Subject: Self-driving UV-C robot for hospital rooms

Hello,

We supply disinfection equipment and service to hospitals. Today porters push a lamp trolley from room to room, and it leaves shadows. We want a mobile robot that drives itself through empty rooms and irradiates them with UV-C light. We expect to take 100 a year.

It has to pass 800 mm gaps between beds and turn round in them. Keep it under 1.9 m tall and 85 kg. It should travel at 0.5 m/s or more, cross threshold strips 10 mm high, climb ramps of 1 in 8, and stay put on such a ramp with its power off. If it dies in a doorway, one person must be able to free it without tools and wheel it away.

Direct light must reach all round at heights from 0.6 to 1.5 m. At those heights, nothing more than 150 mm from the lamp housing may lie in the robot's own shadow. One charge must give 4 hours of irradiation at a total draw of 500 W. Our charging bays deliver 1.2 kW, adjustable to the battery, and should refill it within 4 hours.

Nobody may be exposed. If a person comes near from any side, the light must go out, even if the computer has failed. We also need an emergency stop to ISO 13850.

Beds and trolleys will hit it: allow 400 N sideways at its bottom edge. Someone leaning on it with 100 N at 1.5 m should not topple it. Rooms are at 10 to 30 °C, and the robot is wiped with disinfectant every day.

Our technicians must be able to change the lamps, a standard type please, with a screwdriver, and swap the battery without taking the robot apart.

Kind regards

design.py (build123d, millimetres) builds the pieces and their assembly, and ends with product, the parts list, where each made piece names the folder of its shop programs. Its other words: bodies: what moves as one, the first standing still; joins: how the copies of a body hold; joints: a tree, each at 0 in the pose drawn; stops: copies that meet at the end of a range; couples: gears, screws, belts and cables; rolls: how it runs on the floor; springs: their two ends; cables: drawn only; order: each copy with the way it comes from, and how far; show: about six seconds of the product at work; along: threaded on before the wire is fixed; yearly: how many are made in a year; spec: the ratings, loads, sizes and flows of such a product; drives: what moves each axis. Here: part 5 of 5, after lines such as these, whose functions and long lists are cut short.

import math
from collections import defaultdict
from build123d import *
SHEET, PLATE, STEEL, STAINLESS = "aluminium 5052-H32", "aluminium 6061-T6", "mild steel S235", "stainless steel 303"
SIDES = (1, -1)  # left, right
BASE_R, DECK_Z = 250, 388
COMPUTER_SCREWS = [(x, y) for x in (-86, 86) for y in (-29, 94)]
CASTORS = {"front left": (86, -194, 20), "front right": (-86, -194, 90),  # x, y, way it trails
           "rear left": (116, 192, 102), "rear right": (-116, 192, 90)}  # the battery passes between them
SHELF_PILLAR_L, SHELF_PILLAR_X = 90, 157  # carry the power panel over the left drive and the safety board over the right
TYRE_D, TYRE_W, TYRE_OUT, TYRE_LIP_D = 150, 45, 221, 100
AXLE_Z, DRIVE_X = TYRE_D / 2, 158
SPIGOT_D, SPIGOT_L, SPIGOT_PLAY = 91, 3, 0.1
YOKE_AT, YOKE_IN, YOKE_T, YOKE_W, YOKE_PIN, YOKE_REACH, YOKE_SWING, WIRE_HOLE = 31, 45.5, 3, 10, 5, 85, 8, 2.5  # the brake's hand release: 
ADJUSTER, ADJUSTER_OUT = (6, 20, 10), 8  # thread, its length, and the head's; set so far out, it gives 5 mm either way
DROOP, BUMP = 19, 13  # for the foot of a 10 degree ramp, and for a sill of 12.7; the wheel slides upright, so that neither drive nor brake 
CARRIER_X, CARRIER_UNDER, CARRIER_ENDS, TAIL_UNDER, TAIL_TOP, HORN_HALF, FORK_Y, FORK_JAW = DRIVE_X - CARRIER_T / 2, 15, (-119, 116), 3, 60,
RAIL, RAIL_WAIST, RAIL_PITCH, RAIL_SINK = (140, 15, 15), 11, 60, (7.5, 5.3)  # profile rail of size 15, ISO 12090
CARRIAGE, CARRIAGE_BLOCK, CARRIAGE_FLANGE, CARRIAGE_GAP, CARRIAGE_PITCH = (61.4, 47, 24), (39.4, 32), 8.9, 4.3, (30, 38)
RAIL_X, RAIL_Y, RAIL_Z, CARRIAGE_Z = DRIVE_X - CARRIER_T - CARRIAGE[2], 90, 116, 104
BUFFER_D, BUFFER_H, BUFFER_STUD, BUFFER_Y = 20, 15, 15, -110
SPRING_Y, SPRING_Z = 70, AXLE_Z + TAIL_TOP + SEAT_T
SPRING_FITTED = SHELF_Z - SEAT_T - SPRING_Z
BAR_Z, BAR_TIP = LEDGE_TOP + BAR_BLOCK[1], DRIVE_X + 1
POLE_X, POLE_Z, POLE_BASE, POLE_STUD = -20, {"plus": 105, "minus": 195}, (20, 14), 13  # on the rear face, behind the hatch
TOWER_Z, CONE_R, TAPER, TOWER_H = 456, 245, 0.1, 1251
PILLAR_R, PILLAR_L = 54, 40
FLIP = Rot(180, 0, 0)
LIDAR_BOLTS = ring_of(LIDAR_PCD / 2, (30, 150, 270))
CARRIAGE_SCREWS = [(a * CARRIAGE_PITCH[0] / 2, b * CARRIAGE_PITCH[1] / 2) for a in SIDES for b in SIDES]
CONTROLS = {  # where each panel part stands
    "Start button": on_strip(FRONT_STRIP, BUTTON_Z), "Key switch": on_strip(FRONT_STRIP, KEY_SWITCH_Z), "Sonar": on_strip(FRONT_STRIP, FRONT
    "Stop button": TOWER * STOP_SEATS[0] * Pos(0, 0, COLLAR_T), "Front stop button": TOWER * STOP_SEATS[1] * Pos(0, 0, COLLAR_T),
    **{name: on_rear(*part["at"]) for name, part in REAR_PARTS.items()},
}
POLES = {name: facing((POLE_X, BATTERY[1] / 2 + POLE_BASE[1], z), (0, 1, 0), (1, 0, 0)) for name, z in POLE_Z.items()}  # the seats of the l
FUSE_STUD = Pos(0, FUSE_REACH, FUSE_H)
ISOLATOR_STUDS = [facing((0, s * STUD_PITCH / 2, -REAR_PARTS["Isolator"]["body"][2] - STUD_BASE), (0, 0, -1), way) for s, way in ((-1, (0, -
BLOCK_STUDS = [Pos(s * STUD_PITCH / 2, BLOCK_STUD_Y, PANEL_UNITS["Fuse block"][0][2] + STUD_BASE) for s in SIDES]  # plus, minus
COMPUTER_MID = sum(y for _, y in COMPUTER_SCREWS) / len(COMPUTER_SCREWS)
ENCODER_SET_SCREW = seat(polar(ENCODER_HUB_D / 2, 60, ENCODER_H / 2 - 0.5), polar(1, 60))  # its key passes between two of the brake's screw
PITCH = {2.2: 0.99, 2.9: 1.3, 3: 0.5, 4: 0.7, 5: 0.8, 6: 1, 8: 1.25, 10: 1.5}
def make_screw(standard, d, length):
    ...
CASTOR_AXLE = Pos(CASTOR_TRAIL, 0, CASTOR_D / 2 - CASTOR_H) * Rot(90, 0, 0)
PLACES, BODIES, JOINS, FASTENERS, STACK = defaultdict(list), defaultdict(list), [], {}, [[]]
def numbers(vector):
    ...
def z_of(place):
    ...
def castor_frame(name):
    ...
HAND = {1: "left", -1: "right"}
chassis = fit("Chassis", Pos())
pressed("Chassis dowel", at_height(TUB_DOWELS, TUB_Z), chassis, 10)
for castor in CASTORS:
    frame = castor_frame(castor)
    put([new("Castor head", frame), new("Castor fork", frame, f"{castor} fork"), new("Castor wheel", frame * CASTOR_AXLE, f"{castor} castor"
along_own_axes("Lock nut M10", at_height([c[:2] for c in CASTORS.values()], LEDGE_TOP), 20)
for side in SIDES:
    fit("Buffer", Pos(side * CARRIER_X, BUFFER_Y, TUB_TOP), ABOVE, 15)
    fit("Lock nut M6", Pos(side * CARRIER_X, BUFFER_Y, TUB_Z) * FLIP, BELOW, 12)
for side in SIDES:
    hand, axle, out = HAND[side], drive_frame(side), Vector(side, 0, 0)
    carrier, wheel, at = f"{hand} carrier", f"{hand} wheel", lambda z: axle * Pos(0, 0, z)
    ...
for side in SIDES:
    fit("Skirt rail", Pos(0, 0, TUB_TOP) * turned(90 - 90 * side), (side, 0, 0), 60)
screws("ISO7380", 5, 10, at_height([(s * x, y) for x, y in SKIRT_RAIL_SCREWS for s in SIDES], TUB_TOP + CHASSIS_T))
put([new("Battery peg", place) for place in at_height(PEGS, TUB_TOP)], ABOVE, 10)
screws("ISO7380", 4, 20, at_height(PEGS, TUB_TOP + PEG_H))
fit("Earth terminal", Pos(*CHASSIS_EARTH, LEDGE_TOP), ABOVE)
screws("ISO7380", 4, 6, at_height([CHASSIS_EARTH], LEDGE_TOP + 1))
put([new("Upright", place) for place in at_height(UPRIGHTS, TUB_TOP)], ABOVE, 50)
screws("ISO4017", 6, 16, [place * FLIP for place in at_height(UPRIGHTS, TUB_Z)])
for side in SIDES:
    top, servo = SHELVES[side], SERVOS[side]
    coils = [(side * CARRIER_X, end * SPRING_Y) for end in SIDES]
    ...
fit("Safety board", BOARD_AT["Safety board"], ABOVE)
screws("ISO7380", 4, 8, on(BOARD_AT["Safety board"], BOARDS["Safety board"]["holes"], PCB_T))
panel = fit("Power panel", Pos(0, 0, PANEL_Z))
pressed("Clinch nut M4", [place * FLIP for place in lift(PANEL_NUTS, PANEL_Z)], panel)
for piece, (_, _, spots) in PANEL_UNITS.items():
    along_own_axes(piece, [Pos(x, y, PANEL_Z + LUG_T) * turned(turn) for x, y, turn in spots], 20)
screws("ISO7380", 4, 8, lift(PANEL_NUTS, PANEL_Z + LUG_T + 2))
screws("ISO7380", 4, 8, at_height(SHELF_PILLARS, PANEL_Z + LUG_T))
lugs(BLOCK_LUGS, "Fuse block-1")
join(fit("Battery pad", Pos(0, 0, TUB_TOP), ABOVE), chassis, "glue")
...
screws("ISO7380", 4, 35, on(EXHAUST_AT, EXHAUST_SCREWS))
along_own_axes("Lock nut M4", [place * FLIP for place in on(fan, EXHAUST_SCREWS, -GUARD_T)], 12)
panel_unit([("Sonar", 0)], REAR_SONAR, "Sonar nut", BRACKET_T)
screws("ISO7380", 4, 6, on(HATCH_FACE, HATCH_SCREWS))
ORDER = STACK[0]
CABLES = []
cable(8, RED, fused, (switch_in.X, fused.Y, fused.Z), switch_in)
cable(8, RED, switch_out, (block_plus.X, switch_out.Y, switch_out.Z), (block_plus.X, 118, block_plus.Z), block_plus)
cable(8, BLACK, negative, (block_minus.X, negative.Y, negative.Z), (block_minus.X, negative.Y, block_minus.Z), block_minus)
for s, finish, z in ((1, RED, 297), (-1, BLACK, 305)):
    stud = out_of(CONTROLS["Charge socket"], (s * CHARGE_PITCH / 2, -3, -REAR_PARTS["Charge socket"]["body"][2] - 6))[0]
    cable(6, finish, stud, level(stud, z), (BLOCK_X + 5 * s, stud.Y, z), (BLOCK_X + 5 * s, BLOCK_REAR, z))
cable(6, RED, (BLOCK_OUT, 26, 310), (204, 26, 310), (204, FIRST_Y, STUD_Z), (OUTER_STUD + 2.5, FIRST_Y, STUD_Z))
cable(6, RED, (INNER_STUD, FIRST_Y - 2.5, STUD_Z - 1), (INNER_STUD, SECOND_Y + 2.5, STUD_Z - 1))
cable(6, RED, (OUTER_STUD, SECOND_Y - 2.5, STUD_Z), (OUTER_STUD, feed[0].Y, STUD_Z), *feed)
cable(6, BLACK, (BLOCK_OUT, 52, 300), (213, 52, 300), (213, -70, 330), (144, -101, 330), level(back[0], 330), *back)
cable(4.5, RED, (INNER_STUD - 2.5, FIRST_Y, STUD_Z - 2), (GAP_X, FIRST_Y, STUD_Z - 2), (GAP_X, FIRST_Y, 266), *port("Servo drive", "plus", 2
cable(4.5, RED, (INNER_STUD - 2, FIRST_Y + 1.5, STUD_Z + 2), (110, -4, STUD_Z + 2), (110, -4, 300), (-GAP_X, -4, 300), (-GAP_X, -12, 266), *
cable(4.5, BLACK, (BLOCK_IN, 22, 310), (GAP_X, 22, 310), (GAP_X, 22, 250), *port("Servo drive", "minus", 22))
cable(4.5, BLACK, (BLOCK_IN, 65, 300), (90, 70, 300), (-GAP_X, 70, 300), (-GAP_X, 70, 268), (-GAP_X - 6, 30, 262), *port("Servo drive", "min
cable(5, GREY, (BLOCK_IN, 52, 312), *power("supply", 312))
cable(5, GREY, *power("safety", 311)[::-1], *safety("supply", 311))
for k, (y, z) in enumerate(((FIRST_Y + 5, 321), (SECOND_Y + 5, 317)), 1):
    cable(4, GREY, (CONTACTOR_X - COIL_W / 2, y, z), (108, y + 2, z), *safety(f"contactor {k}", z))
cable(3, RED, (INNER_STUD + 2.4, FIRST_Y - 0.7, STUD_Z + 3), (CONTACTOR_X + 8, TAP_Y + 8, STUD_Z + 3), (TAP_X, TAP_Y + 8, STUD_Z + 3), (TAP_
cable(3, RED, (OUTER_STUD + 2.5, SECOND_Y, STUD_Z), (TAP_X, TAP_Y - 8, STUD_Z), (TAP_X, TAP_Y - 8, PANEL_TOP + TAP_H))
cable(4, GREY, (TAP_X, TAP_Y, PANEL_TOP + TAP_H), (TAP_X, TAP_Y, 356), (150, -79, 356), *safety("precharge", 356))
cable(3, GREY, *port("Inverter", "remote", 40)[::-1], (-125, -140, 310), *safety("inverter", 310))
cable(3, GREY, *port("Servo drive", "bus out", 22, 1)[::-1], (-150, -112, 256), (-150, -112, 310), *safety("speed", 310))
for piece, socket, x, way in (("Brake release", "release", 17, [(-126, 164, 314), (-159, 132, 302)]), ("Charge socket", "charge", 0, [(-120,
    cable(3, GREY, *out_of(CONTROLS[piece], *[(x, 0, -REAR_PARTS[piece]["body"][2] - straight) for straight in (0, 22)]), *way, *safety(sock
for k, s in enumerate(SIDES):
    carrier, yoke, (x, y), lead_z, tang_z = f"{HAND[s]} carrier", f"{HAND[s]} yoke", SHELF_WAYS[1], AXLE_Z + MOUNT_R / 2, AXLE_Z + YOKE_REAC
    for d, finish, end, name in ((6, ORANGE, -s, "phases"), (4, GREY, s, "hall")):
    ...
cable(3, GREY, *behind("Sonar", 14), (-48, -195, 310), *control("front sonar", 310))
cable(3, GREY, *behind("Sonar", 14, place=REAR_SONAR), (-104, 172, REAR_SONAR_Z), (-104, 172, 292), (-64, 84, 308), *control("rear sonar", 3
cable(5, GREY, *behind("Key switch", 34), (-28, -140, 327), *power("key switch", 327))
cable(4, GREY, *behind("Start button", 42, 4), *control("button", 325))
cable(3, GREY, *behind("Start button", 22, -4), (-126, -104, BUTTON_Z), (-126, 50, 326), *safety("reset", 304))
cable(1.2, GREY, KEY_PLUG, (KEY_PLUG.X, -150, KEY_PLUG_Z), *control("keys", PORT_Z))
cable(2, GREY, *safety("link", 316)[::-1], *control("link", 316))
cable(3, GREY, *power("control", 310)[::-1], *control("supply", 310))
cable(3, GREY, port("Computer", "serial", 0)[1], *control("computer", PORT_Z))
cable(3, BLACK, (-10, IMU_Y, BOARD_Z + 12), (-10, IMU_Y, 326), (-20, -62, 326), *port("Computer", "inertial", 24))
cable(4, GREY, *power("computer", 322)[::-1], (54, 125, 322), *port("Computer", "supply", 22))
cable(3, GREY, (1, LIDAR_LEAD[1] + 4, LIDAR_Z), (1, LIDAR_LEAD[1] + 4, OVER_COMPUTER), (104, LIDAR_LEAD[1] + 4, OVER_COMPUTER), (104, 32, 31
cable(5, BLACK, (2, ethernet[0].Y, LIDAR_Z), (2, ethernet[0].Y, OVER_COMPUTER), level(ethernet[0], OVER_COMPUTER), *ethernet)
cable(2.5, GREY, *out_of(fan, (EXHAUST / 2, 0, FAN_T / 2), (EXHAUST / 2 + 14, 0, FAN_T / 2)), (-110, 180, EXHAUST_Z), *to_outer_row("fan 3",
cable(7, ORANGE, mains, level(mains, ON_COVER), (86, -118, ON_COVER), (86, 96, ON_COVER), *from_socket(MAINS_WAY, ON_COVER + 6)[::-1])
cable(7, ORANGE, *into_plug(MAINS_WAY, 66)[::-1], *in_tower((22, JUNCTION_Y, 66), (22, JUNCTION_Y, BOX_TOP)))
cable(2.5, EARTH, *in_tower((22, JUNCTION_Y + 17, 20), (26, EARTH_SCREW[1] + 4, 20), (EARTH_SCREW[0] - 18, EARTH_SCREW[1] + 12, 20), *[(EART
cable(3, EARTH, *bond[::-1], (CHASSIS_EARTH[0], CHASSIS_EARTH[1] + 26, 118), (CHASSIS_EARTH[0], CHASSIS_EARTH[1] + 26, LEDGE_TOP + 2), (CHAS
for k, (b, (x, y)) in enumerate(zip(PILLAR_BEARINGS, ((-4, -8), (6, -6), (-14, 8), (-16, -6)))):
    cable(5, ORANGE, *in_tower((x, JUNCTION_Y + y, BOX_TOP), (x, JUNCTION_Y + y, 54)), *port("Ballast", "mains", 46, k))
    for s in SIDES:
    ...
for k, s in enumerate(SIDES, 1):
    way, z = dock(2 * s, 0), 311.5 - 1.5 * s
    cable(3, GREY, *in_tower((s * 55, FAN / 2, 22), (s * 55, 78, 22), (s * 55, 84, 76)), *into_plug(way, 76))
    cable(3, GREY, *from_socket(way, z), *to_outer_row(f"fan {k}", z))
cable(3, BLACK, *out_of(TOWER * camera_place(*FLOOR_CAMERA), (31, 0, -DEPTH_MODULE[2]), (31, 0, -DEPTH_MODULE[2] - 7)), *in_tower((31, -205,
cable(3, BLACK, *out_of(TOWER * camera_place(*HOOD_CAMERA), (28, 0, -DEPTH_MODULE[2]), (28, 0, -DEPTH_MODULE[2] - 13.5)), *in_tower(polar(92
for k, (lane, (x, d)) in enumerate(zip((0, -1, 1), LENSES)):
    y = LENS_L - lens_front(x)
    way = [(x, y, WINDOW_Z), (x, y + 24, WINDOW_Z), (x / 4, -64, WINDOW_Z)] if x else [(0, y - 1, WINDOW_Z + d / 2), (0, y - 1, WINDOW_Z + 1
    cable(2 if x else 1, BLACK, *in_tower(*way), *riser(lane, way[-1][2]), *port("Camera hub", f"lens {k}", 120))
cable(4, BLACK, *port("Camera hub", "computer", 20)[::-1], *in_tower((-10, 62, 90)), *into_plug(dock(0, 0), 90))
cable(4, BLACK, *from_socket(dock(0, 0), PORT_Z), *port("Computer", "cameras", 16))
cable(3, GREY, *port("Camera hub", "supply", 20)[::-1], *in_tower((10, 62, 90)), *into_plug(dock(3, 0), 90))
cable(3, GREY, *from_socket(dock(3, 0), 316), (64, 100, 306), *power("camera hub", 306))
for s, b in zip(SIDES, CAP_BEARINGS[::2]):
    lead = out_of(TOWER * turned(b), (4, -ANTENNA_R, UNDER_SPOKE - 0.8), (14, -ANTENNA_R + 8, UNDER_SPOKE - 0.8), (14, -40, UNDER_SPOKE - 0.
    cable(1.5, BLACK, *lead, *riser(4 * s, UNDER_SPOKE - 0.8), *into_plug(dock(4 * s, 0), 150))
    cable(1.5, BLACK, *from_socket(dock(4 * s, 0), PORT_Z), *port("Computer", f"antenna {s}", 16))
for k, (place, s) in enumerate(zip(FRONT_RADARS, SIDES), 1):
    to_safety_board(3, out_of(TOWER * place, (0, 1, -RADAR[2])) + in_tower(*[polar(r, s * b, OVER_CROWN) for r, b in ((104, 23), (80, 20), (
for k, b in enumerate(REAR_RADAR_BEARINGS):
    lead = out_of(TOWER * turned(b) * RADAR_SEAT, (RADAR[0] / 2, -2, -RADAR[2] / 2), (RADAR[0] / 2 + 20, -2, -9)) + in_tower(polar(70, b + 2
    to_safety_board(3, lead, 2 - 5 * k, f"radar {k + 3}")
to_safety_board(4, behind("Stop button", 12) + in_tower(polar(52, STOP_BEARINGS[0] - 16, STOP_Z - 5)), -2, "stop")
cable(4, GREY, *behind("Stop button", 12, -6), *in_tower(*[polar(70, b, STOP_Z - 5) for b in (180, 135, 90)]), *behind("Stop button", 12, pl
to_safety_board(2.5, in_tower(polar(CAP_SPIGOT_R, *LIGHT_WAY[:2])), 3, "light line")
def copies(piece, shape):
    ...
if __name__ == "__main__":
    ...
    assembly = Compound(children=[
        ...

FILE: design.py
        *copies("Button screw M3x10", make_screw("ISO7380", 3, 10)),  # Button screw M3x10
        *copies("Button screw M3x12", make_screw("ISO7380", 3, 12)),  # Button screw M3x12
        *copies("Button screw M3x5", make_screw("ISO7380", 3, 5)),  # Button screw M3x5
        *copies("Button screw M3x6", make_screw("ISO7380", 3, 6)),  # Button screw M3x6
        *copies("Button screw M4x10", make_screw("ISO7380", 4, 10)),  # Button screw M4x10
        *copies("Button screw M4x16", make_screw("ISO7380", 4, 16)),  # Button screw M4x16
        *copies("Button screw M4x20", make_screw("ISO7380", 4, 20)),  # Button screw M4x20
        *copies("Button screw M4x35", make_screw("ISO7380", 4, 35)),  # Button screw M4x35
        *copies("Button screw M4x6", make_screw("ISO7380", 4, 6)),  # Button screw M4x6
        *copies("Button screw M4x8", make_screw("ISO7380", 4, 8)),  # Button screw M4x8
        *copies("Button screw M5x10", make_screw("ISO7380", 5, 10)),  # Button screw M5x10
        *copies("Button screw M5x16", make_screw("ISO7380", 5, 16)),  # Button screw M5x16
        *copies("Cap screw M4x16", make_screw("ISO4762", 4, 16)),  # Cap screw M4x16
        *copies("Cap screw M4x20", make_screw("ISO4762", 4, 20)),  # Cap screw M4x20
        *copies("Cap screw M4x35", make_screw("ISO4762", 4, 35)),  # Cap screw M4x35
        *copies("Cap screw M4x55", make_screw("ISO4762", 4, 55)),  # Cap screw M4x55
        *copies("Cap screw M5x20", make_screw("ISO4762", 5, 20)),  # Cap screw M5x20
        *copies("Cap screw M5x30", make_screw("ISO4762", 5, 30)),  # Cap screw M5x30
        *copies("Cap screw M8x16", make_screw("ISO4762", 8, 16)),  # Cap screw M8x16
        *copies("Countersunk screw M3x10", make_screw("ISO10642", 3, 10)),  # Countersunk screw M3x10
        *copies("Countersunk screw M3x12", make_screw("ISO10642", 3, 12)),  # Countersunk screw M3x12
        *copies("Countersunk screw M3x25", make_screw("ISO10642", 3, 25)),  # Countersunk screw M3x25
        *copies("Countersunk screw M3x8", make_screw("ISO10642", 3, 8)),  # Countersunk screw M3x8
        *copies("Countersunk screw M4x16", make_screw("ISO10642", 4, 16)),  # Countersunk screw M4x16
        *copies("Countersunk screw M5x16", make_screw("ISO10642", 5, 16)),  # Countersunk screw M5x16
        *copies("Countersunk screw M8x20", make_screw("ISO10642", 8, 20)),  # Countersunk screw M8x20
        *copies("Hexagon bolt M6x16", make_screw("ISO4017", 6, 16)),  # Hexagon bolt M6x16
        *copies("Tapping screw 2.2x6.5", make_screw("TAPPING", 2.2, 6.5)),  # Tapping screw 2.2x6.5
        *copies("Tapping screw 2.9x16", make_screw("TAPPING", 2.9, 16)),  # Tapping screw 2.9x16
        *copies("Tapping screw 2.9x9.5", make_screw("TAPPING", 2.9, 9.5)),  # Tapping screw 2.9x9.5
    ])


def made(folder, material, finish, **more):
    return {"folder": folder, "material": material, "finish": finish, **more}


def bought(name, material, finish, grams, *threads, **more):
    return {"bought": name, "material": material, "finish": finish, "grams": grams, **({"threads": list(threads)} if threads else {}), **more}


def thread(male, d, start, end, pitch=None, at=(0, 0)):
    return {"male": male, "d": d, "pitch": pitch or PITCH[d], "from": [*at, start], "to": [*at, end]}


def thread_at(place, male, d, start, end):
    """A thread along a place's own z."""
    return {"male": male, "d": d, "pitch": PITCH[d], **{key: numbers((place * Pos(0, 0, z)).position) for key, z in (("from", start), ("to", end))}}


def studs(seats):
    return [thread_at(place, True, 8, 0, POLE_STUD) for place in seats]


def switch(body, kind, place, travel, **more):
    """The moving part of a panel switch: it is pushed in, or turned clockwise."""
    return {"name": body, "type": kind, "on": "frame", "moves": body, "at": numbers(place.position), "axis": numbers(-z_of(place)), "range": [0, travel], **more}


WHITE = "#f3f2ee paint"
CASTOR = "swivel castor 70 x 22, stem M10 x 18, double ball race, 60 kg"
MOTOR = "frameless outer-rotor torque motor 114 x 25, 27 slots, 30 poles, 24 V 150 W, 5 N m, Hall sensors"
BRAKE = "spring-applied holding brake 6 N m with hand release, 24 V 20 W, bore 14, 87 x 42.3, flange"
ENCODER = "optical kit encoder, bore 8, 2048 lines, 5 V"
LIDAR = "360 degree lidar 122 x 52, 12 V 8 W, Ethernet"
FAN_UNIT = "axial fan 120 x 120 x 25, 24 V 3 W, 135 m3/h"
EXHAUST_UNIT = "axial fan 60 x 60 x 25, 24 V 2 W, 38 m3/h"  # it keeps the base, with 125 W in it, some 12 K over the room
BUTTON = "panel push button 22 mm, momentary, flush, two changeover contacts 5 A, ring lit blue"
KEY_SWITCH = "key switch 22 mm with a flat white bezel and a yellow key, off and on, 30 V 10 A"
STOP = "two-channel emergency stop switch, 22 mm barrel, 40 mm mushroom, latching, 30 V 3 A"
ISOLATOR = "rotary battery isolator switch 48 V 100 A, flange 64 x 64, body 50, two M8 studs"
RELEASE = "flanged rotary control for two Bowden cables with ferrule seats and overtravel springs, 14 mm in 90 degrees, detent at both ends, with a break contact 30 V 3 A"
GUIDE = "profile rail guide size 15 (ISO 12090), 140 long, with one sealed flanged ball carriage, 8 kN, 100 N m"
CONNECTOR = "self-aligning panel {} 66 x 24 with floating inserts: 3 x 250 V 16 A with leading earth, USB 3, 2 coax, 40 x 3 A, touch-proof"
BARREL = thread(True, 22, 0, -14, 1)
DRIVE_AXIS = [1, 0, 0]

product = {
    "name": "UV-C disinfection robot",
    "yearly": 100,
    "pieces": {
        "Chassis": made("chassis", STEEL, "grey paint"),
        "Upright": made("upright", PLATE, "aluminium"),
        "Shelf": made("shelf", STEEL, "zinc steel"),
        "Battery cover": made("battery_cover", SHEET, "aluminium"),
        "Battery keeper": made("battery_keeper", STEEL, "zinc steel"),
        "Power panel": made("power_panel", SHEET, "aluminium"),
        "Skirt rail": made("skirt_rail", STEEL, "zinc steel"),
        "Battery pad": made("battery_pad", "PET", "white plastic"),
        "Battery cushion": made("battery_cushion", "foam", "black foam"),
        "End stop": made("end_stop", "rubber EPDM", "black rubber"),
        "Front strip": made("front_strip", STEEL, "#54483a paint"),
        "Rear strip": made("rear_strip", STEEL, "#54483a paint"),
        "Hatch": made("hatch", STEEL, "#54483a paint"),
        "Left shell": made("left_shell", SHEET, WHITE),
        "Right shell": made("right_shell", SHEET, WHITE),
        "Deck": made("deck", PLATE, "black paint"),
        "Lidar plate": made("lidar_plate", PLATE, "aluminium"),
        "Duct half": made("duct_half", SHEET, "#4a4842 paint"),
        "Post": made("post", STAINLESS, "stainless steel"),
        "Key lens": made("key_lens", "acrylic", "#1c22d8 plastic"),
        "Sonar ring": made("sonar_ring", STAINLESS, "stainless steel"),
        "Power board": made("power_board", "FR4", "green"),
        "Control board": made("control_board", "FR4", "green"),
        "Safety board": made("safety_board", "FR4", "green"),
        "Key board": made("key_board", "FR4", "green"),
        "Spindle": made("spindle", PLATE, "aluminium"),
        "Hub": made("hub", PLATE, "#2a2828 anodised aluminium"),
        "Wheel shaft": made("wheel_shaft", "steel C45", "blackened steel"),
        "Bearing spacer": made("bearing_spacer", PLATE, "aluminium"),
        "Shaft spacer": made("shaft_spacer", PLATE, "aluminium"),
        "Dust ring": made("dust_ring", "felt", "grey felt"),
        "Encoder plate": made("encoder_plate", STEEL, "zinc steel"),
        "Wheel carrier": made("wheel_carrier", PLATE, "aluminium"),
        "Rail post": made("rail_post", PLATE, "aluminium"),
        "Anti-roll bar": made("anti_roll_bar", "alloy steel 42CrMo4", "blackened steel"),
        "Bar block": made("bar_block", "acetal (POM)", "black plastic"),
        "Bar roller": made("bar_roller", "acetal (POM)", "black plastic"),
        "Spring seat": made("spring_seat", "acetal (POM)", "black plastic"),
        "Spring": made("spring", "spring steel", "blackened steel"),
        "Left front panel": made("left_front_panel", SHEET, WHITE),
        "Right front panel": made("right_front_panel", SHEET, WHITE),
        "Left rear panel": made("left_rear_panel", SHEET, WHITE),
        "Right rear panel": made("right_rear_panel", SHEET, WHITE),
        "Tower floor": made("tower_floor", PLATE, "aluminium"),
        "Head ring": made("head_ring", PLATE, "aluminium"),
        "Reflector": made("reflector", SHEET, "#78e6e4 anodised aluminium"),
        "Rib": made("rib", SHEET, "aluminium"),
        "Middle ring": made("middle_ring", SHEET, "aluminium"),
        "Holder bracket": made("holder_bracket", SHEET, "aluminium"),
        "Crown": made("crown", SHEET, "aluminium"),
        "Lamp sleeve": made("lamp_sleeve", PLATE, "aluminium"),
        "Top cap": made("top_cap", "PA12", WHITE),
        "Lid": made("lid", "ABS", WHITE),
        "Radar window": made("radar_window", "PA12", WHITE),
        "Stop collar": made("stop_collar", "PA12", "yellow paint"),
        "Hood": made("hood", "PA12", WHITE),
        "Camera bezel": made("camera_bezel", "PA12", "black paint"),
        "Camera block": made("camera_block", "PA12", "black plastic"),
        **FASTENERS,
        "Set screw M3x3": {"bought": "ISO4026 M3x3"},
        "Dowel": {"bought": "ISO2338 4x10"},
        "Chassis dowel": {"bought": "ISO2338 3x10"},
        "Insert": {"bought": "INSERT M3x4"},
        "Pole nut": {"bought": "ISO4032 M8"},
        "Adjuster nut": {"bought": "ISO4035 M6"},
        "Lock nut M4": {"bought": "ISO10511 M4"},
        "Lock nut M6": {"bought": "ISO7040 M6"},
        "Lock nut M10": {"bought": "ISO7040 M10"},
        "Clinch nut M3": {"bought": "CLINCH M3"},
        "Clinch nut M4": {"bought": "CLINCH M4"},
        "Standoff": {"bought": "STANDOFF M3x8"},
        "Deck standoff": {"bought": "STANDOFF M3x8", "finish": "black steel"},
        "Bearing inner ring": {"bought": "BEARING 6003"},
        "Bearing outer ring": {"bought": "BEARING 6003"},
        "Pillar": bought("hexagon pillar M4 x 40 with a stud 8 long, nickel-plated", "brass", "nickel", 14, thread(True, 4, 0, -8), thread(False, 4, PILLAR_L, PILLAR_L - 10)),
        "Board pillar": bought("hexagon pillar M4 x 90 with a stud 8 long, nickel-plated", "brass", "nickel", 31, thread(True, 4, 0, -8), thread(False, 4, SHELF_PILLAR_L, SHELF_PILLAR_L - 10)),
        "Computer spacer": bought("aluminium spacer 8 x 3.2 x 12", "aluminium", "aluminium", 1.4),
        "Battery peg": bought("aluminium spacer 12 x 4.3 x 15", "aluminium", "aluminium", 4),
        "Bore circlip": bought("bore circlip DIN 472 35 x 1.5, groove 37 x 1.6", "spring steel", "blackened steel", 3.3, flexible=True),
        "Shaft circlip": bought("shaft circlip DIN 471 17 x 1, groove 16.2 x 1.1", "spring steel", "blackened steel", 0.8, flexible=True),
        "Ring circlip": bought("shaft circlip DIN 471 30 x 1.5, groove 28.6 x 1.6", "spring steel", "blackened steel", 3.3, flexible=True),
        "Parallel key": bought("feather key 5 x 5 x 16 with round ends (DIN 6885)", "steel C45", "bright steel", 2.9),
        "Rail": bought(GUIDE, "bearing steel 100Cr6", "bright steel", 205),
        "Carriage": bought(GUIDE, "bearing steel 100Cr6", "bright steel", 170, *[thread(False, 5, CARRIAGE[2], CARRIAGE[2] - CARRIAGE_FLANGE, at=p) for p in CARRIAGE_SCREWS]),
        "Adjuster": bought("Bowden cable adjuster M6 x 20 for a ferrule of 5", "brass", "nickel", 6, thread(True, ADJUSTER[0], 0, -ADJUSTER[1])),
        "Buffer": bought("rubber bump stop 20 x 15, stud M6 x 15", "rubber NR on a steel plate", "black rubber", 12, thread(True, 6, 0, -BUFFER_STUD)),
        "Grommet": bought("rubber grommet for a hole of 22 in 4.8 mm plate, bore 17", "rubber EPDM", "black rubber", 2),
        "Lead grommet": bought("silicone grommet for a hole of 8 in 1.2 mm sheet, bore 5", "silicone", "white rubber", 0.3),
        "Tower socket": bought(CONNECTOR.format("socket"), "PBT", "black plastic", 90),
        "Tower plug": bought(CONNECTOR.format("plug"), "PBT", "black plastic", 95),
        "Camera hub": bought("USB 3 hub, 5 ports of 0.9 A, self-powered from 9 to 36 V, 12 W with its cameras, 70 x 40 x 22", "aluminium", "black paint", 70),
        "Lead tie": bought("push-mount cable tie 4.6 x 100 for a hole of 4.8, UV-stable", "PA6", "black plastic", 1),
        "Riser tie": bought("push-mount cable tie 4.6 x 150 for a hole of 4.8, UV-stable", "PA6", "black plastic", 1.3),
        "Tie mount": bought("screw-on cable tie mount 20 x 10 with M3 insert", "PA6", "black plastic", 2, thread(False, 3, 0, 8)),  # the ties that hang the base's looms from these are left out
        "Panel nut": bought("panel nut M22 x 1", "brass", "nickel", 5, thread(False, 22, 0, 3, 1)),
        "Sonar nut": bought("panel nut M18 x 1", "PA6", "black plastic", 1, thread(False, 18, 0, 4, 1)),
        "Castor head": bought(CASTOR, "zinc steel", "zinc steel", 60, thread(True, 10, 0, 18)),
        "Castor fork": bought(CASTOR, "zinc steel", "zinc steel", 110),
        "Castor wheel": bought(CASTOR, "PP", "#e4e7ea plastic", 45),
        "Castor tread": bought(CASTOR, "TPE", "#6b6a68 plastic", 25),
        "Tyre": bought("solid non-marking tyre 150 x 45, bore 122", "rubber NR", "#35302f rubber", 320),
        "Stator": bought(MOTOR, "laminated silicon steel", "steel", 900),
        "Winding": bought(MOTOR, "copper, potted", "copper", 110),
        "Magnet ring": bought(MOTOR, "steel ring with neodymium magnets", "nickel", 430),
        "Brake body": bought(BRAKE, "mild steel S235", "zinc steel", 1150),
        "Brake disc": bought(BRAKE, "steel hub, aluminium disc with linings", "black linings", 85),
        "Brake yoke": bought(BRAKE, "mild steel S235", "zinc steel", 55),
        "Encoder": bought(ENCODER, "PC", "black plastic", 15),
        "Encoder hub": bought(ENCODER, "aluminium", "aluminium", 2, {"male": False, "d": 3, "pitch": PITCH[3], "from": numbers(ENCODER_SET_SCREW.position), "to": numbers((ENCODER_SET_SCREW * Pos(0, 0, -3)).position)}),
        "Servo drive": bought("brushless servo drive 24 V, 10 A, peak 30 A, CAN, enable input, 120 x 76 x 30", "aluminium", "black paint", 330),
        "Battery": bought("LiFePO4 battery pack 25.6 V 100 Ah with BMS protection and thermistor, M8 front terminals, three folding handles", "cells in an ABS case", "#27425f plastic", 22000, *studs(POLES.values())),
        "Battery lug": bought("tubular cable lug 16 mm2, M8", "copper", "tin", 8),
        "Pole boot": bought("insulating boot for an M8 battery pole", "rubber EPDM", "black rubber", 4),
        "Pole cap": bought("insulating cap for an M8 nut", "rubber EPDM", "red rubber", 2),
        "Inverter": bought("pure sine inverter 24 V to 230 V 500 W with overload cut-out, remote enable input and earth terminal", "aluminium", "#39587a paint", 1700),
        "Contactor": bought("DC contactor 24 V coil, 80 A, with a mirror contact", "PA6", "black plastic", 190),
        "Main fuse": bought("battery terminal fuse holder for an M8 pole, with cube fuse 60 A, 58 V", "tinned copper in PA6", "black plastic", 60, *studs([FUSE_STUD])),
        "Fuse block": bought("blade fuse block 4 ways, 100 A, two of them for maxi fuses (60 A and 40 A), with negative bus, two M8 studs", "PA6", "black plastic", 150, *studs(BLOCK_STUDS)),
        "Tap fuses": bought("covered holder with two blade fuses 1 A", "PA6", "black plastic", 20),
        "Inertial unit": bought("9-axis inertial sensor, USB, 32 x 22 x 12", "aluminium", "#d96a1c paint", 20),
        "Computer": bought("fanless navigation computer 24 V 25 W with Wi-Fi, 186 x 140 x 40", "aluminium", "dark grey paint", 1300, *[thread(False, 3, 0, 10, at=(x, y - COMPUTER_MID)) for x, y in COMPUTER_SCREWS]),
        "Lidar base": bought(LIDAR, "aluminium", "black paint", 520, *[thread(False, 4, 0, 10, at=p) for p in LIDAR_BOLTS]),
        "Lidar window": bought(LIDAR, "PC", "#15130f plastic", 330),
        "Start button": bought(BUTTON, "stainless steel 304", "stainless steel", 29, BARREL),
        "Button light ring": bought(BUTTON, "PC", "#3d8bff plastic", 1),
        "Button plunger": bought(BUTTON, "stainless steel 304", "#eef1f6 paint", 5),
        "Key switch": bought(KEY_SWITCH, "zinc", "#dcdde6 paint", 55, BARREL),
        "Key": bought(KEY_SWITCH, "brass, plastic bow", "#e9c413 plastic", 8),
        "Stop button": bought(STOP, "PA6", "yellow plastic", 42, BARREL),
        "Stop mushroom": bought(STOP, "PA6", "red plastic", 14),
        "Isolator": bought(ISOLATOR, "PA6", "black plastic", 170, *studs(ISOLATOR_STUDS)),
        "Isolator knob": bought(ISOLATOR, "PA6", "red plastic", 12),
        "Charge socket": bought("flanged charging socket 72 x 36, 2 poles 50 A on M6 studs, keyed, touch-proof, with a pilot contact that the plug opens", "PA6", "black plastic", 85),
        "Brake release": bought(RELEASE, "zinc", "black paint", 190),
        "Release handle": bought(RELEASE, "PA6", "black plastic", 18),
        "Key foam": bought("self-adhesive conductive foam ring 18 x 9 x 6 for a touch key", "foam", "grey foam", 0.2),
        "Sonar": bought("ultrasonic range sensor M18 x 1, flange 21.5, 5 V", "PBT", "#efd63c plastic", 18, thread(True, 18, 0, -14, 1)),

        "Depth module": bought("stereo depth camera module 71 x 14 x 10.5, USB", "steel and glass", "#1b1c20 paint", 15),
        "Wide camera": bought("wide-angle camera module, barrel 11, USB", "glass and PC", "#3c4a66 plastic", 3),
        "Infrared imager": bought("infrared camera module, barrel 5, USB", "glass and PC", "#3c4a66 plastic", 1),
        "Radar": bought("60 GHz FMCW radar person sensor for moving platforms, 20 x 14 x 4, 120 degrees, 5 V 1 W, self-adhesive; it takes the wheels' speeds over CAN and sets aside what stands still; two self-tested outputs, on only while it sees nobody", "ABS", "black plastic", 5),
        "Antenna": bought("self-adhesive Wi-Fi antenna 40 x 8", "FR4", "black plastic", 1),
        "Light line": bought("self-adhesive red LED light strip 6 x 2.6, 24 V 3 W", "polyurethane", "#ff0a0a plastic", 14),
        "Lamp": bought("UV-C germicidal lamp tube T8 36 W, G13, 1200 x 26, 253.7 nm, shatterproof in an FEP film", "glass", "#f4ffff plastic", 150),
        "Lamp holder": bought("push-on lamp holder G13 with a sprung face, 2 mm travel, 250 V 2 A, UV-stable, two ears", "PBT", "white plastic", 8),
        "Upper holder": bought("snap-on lamp holder G13 with a sprung face, 2 mm travel, 250 V 2 A, UV-stable, two latches with finger tabs", "PBT", "white plastic", 9),
        "Ballast": bought("electronic ballast 230 V for 2 x 36 W T8, 280 x 30 x 28", "steel", "white paint", 260),
        "Junction box": bought("covered terminal block 230 V, 3 poles, 5 ways, with cord grips and fuse 3.15 A", "PA6", "light grey plastic", 50),
        "Earth terminal": bought("ring terminal M4 for the earth wire", "copper", "tin", 1.3),
        "Fan frame": bought(FAN_UNIT, "pbt, glass-filled", "black plastic", 102),
        "Fan rotor": bought(FAN_UNIT, "pbt, glass-filled", "dark grey plastic", 70),
        "Exhaust fan frame": bought(EXHAUST_UNIT, "pbt, glass-filled", "black plastic", 38),
        "Exhaust fan rotor": bought(EXHAUST_UNIT, "pbt, glass-filled", "dark grey plastic", 26),
        "Fan guard": bought("wire finger guard 120 x 120, holes on a 105 square", "steel", "chrome", 30),
        "Exhaust guard": bought("wire finger guard 60 x 60, holes on a 50 square", "steel", "chrome", 9),
        "Fan filter": bought("fan guard 120 x 120, self-adhesive frame with a clip-in filter mesh", "ABS", "black plastic", 12),
    },
    "bodies": {"frame": BODIES["frame"], **BODIES},
    "joins": JOINS,
    "joints": [
        *[{"name": f"{HAND[s]} suspension", "type": "slide", "on": "frame", "moves": f"{HAND[s]} carrier", "at": [s * (RAIL_X + RAIL[2] / 2), RAIL_Y, CARRIAGE_Z], "axis": [0, 0, 1], "range": [-DROOP, BUMP]} for s in SIDES],
        *[{"name": f"{HAND[s]} yoke", "type": "hinge", "on": f"{HAND[s]} carrier", "moves": f"{HAND[s]} yoke", "at": [s * (DRIVE_X - SPIGOT_L - YOKE_AT), 0, AXLE_Z], "axis": [0, s, 0], "range": [0, YOKE_SWING]} for s in SIDES],
        *[{"name": f"{HAND[s]} wheel", "type": "hinge", "on": f"{HAND[s]} carrier", "moves": f"{HAND[s]} wheel", "at": [s * (TYRE_OUT - TYRE_W / 2), 0, AXLE_Z], "axis": DRIVE_AXIS} for s in SIDES],
        *[{"name": f"{c} swivel", "type": "hinge", "on": "frame", "moves": f"{c} fork", "at": numbers(castor_frame(c).position), "axis": [0, 0, 1]} for c in CASTORS],
        *[{"name": f"{c} castor", "type": "hinge", "on": f"{c} fork", "moves": f"{c} castor", "at": numbers((castor_frame(c) * CASTOR_AXLE).position), "axis": numbers(z_of(castor_frame(c) * CASTOR_AXLE))} for c in CASTORS],
        switch("key", "hinge", CONTROLS["Key switch"], 90, holds_by=["Key switch-1", "Key-1"]),
        switch("plunger", "slide", CONTROLS["Start button"], 2),
        switch("mushroom", "slide", CONTROLS["Stop button"], 6, holds_by=["Stop button-1", "Stop mushroom-1"]),
        switch("front mushroom", "slide", CONTROLS["Front stop button"], 6, holds_by=["Stop button-2", "Stop mushroom-2"]),
        switch("knob", "hinge", CONTROLS["Isolator"], 90, holds_by=["Isolator-1", "Isolator knob-1"]),
        switch("release", "hinge", CONTROLS["Brake release"] * FLIP, 90, holds_by=["Brake release-1", "Release handle-1"]),
    ],
    "stops": [{"joint": f"{HAND[s]} suspension", "at": end, "between": [f"Wheel carrier-{k}", f"Buffer-{k + upper}"]} for k, s in enumerate(SIDES, 1) for end, upper in ((-DROOP, 0), (BUMP, 2))],
    "couples": [{"follows": f"{HAND[s]} yoke", "drive": "release", "ratio": YOKE_SWING / 90, "cable": True} for s in SIDES],
    "springs": [*[{"copy": f"Spring-{k}", "from": [f"{HAND[s]} carrier", [s * CARRIER_X, end * SPRING_Y, SPRING_Z]], "to": ["frame", [s * CARRIER_X, end * SPRING_Y, SPRING_Z + SPRING_FITTED]]}
                  for k, (s, end) in enumerate([(s, end) for s in SIDES for end in SIDES], 1)],
                {"copy": "Anti-roll bar-1", **{key: [f"{HAND[s]} carrier", [s * CARRIER_X, FORK_Y, BAR_Z]] for key, s in zip(("from", "to"), SIDES)}}],
    "drives": [{"joint": f"{HAND[s]} wheel", "by": [f"Stator-{k}", f"Magnet ring-{k}"], "rated": 5, "peak": 15, "speed": 480, "brake": True} for k, s in enumerate(SIDES, 1)],
    "rolls": {"along": [0, -1, 0], "wheels": [[f"{HAND[s]} wheel", f"Tyre-{k}"] for k, s in enumerate(SIDES, 1)] + [[f"{c} castor", f"Castor tread-{k}"] for k, c in enumerate(CASTORS, 1)]},
    # Rails
    #   25.6 V, 60 A: battery, main fuse (bolted on the plus pole), isolator, fuse block; 16 mm2, with lugs on M8 studs. The charging socket (1200 W, 47 A) has a 60 A maxi way of the fuse block, and leads of 10 mm2.
    #   25.6 V, 40 A: the other maxi way, contactor 1, both servo drives (10 A each, 30 A peak), and on through contactor 2 to the inverter (15 A), so that the lamps have two contactors in series.
    #   Precharge, 1 A for one second: safety board, tap fuses, and two short leads of 2.5 mm2 to the contactors' output studs.
    #   230 V, 1.5 A: inverter, tower connector, junction box, four ballasts, eight lamps.
    #   Earth: a screw of its own on the chassis and on the tower floor. Panels, shells, hatch and deck are masked bare where they are screwed down, which bonds them.
    #   25.6 V, 7 A: fuse block, power board and key switch, with which all else is dead. It feeds the computer (1 A), the camera hub (0.5 A, on the computer's 3 A fuse, through the tower connector) and the safety board (3 A), and makes 12 V, 0.7 A for the lidar and 5 V, 0.5 A for the control board.
    #   Fuses on the safety board: brakes 2.5 A; contactor coils and enables 1 A; fans, light line and reset 1 A; stop loops 0.25 A; the radars' 5 V 1.25 A; precharge 0.2 A, resettable.
    #   Stop: channel A (both stop buttons, brake release's contact, charging socket's pilot) and channel B (both stop buttons) each hold one of two force-guided relays, whose contacts in series feed both brakes,
    #   both contactors and all enables. So either channel alone brakes the wheels and puts the lamps out, and the relays stay out until the start button is pressed.
    #   A person, a dead radar or an open lead drops contactor 2 by the radars' second outputs, and the inverter by their first, without the processor.
    # Drivers and inputs
    #   Each motor: phases (6 mm), Hall sensors and encoder (4 mm) to its servo drive; the drives take CAN and their enable from the control board.
    #   The CAN bus runs on from the right drive, through the safety board, to the radars, which read both wheels' speeds from it; without them they report a person.
    #   Brakes, contactor coils, inverter enable, three fans and light line: low-side switches on the safety board, their gates driven at 5 V, with a cable to each socket.
    #   Stop buttons (in series, on one lead), release and pilot contacts, mirror contacts, the start button's second contact and each radar: a lead of its own to the safety board; the processor reads them over the link.
    #   Four sonars, start button and key board: their sockets on the control board, which has the warning buzzer and a serial line to the computer.
    #   Lidar (Ethernet), inertial unit, the hub of the five cameras (USB), two antennas (coax): the computer.
    "cables": CABLES,  # each line is a whole cable with all its cores; plugs and the smaller ring lugs are left out
    "order": ORDER,
    "show": [
        {"move": {"key": 90}, "seconds": 0.4},
        {"move": {"plunger": 2}, "seconds": 0.2},
        {"move": {"plunger": 0}, "light": True, "seconds": 0.4},
        {"move": {"roll": 150, **{f"{c} swivel": 90 - trail for c, (_, _, trail) in CASTORS.items()}}, "seconds": 0.6},
        {"move": {"roll": 400, "left suspension": BUMP}, "seconds": 0.6, "steady": True},
        {"move": {"roll": 650, "left suspension": 0, "right suspension": BUMP}, "seconds": 0.6, "steady": True},
        {"move": {"roll": 900, "right suspension": 0}, "seconds": 0.8},
        {"move": {"roll": 800, **{f"{c} swivel": 270 - trail for c, (_, _, trail) in CASTORS.items()}}, "seconds": 1},
        {"move": {"roll": 0}, "seconds": 1.8},
        {"move": {"key": 0, "release": 90}, "seconds": 0.6},
    ],
    "spec": {"size": [2 * BASE_R, None, TOWER_Z + TOWER_H], "grams": 75000, "volts": 25.6, "watts": 500, "run_hours": 4},
}
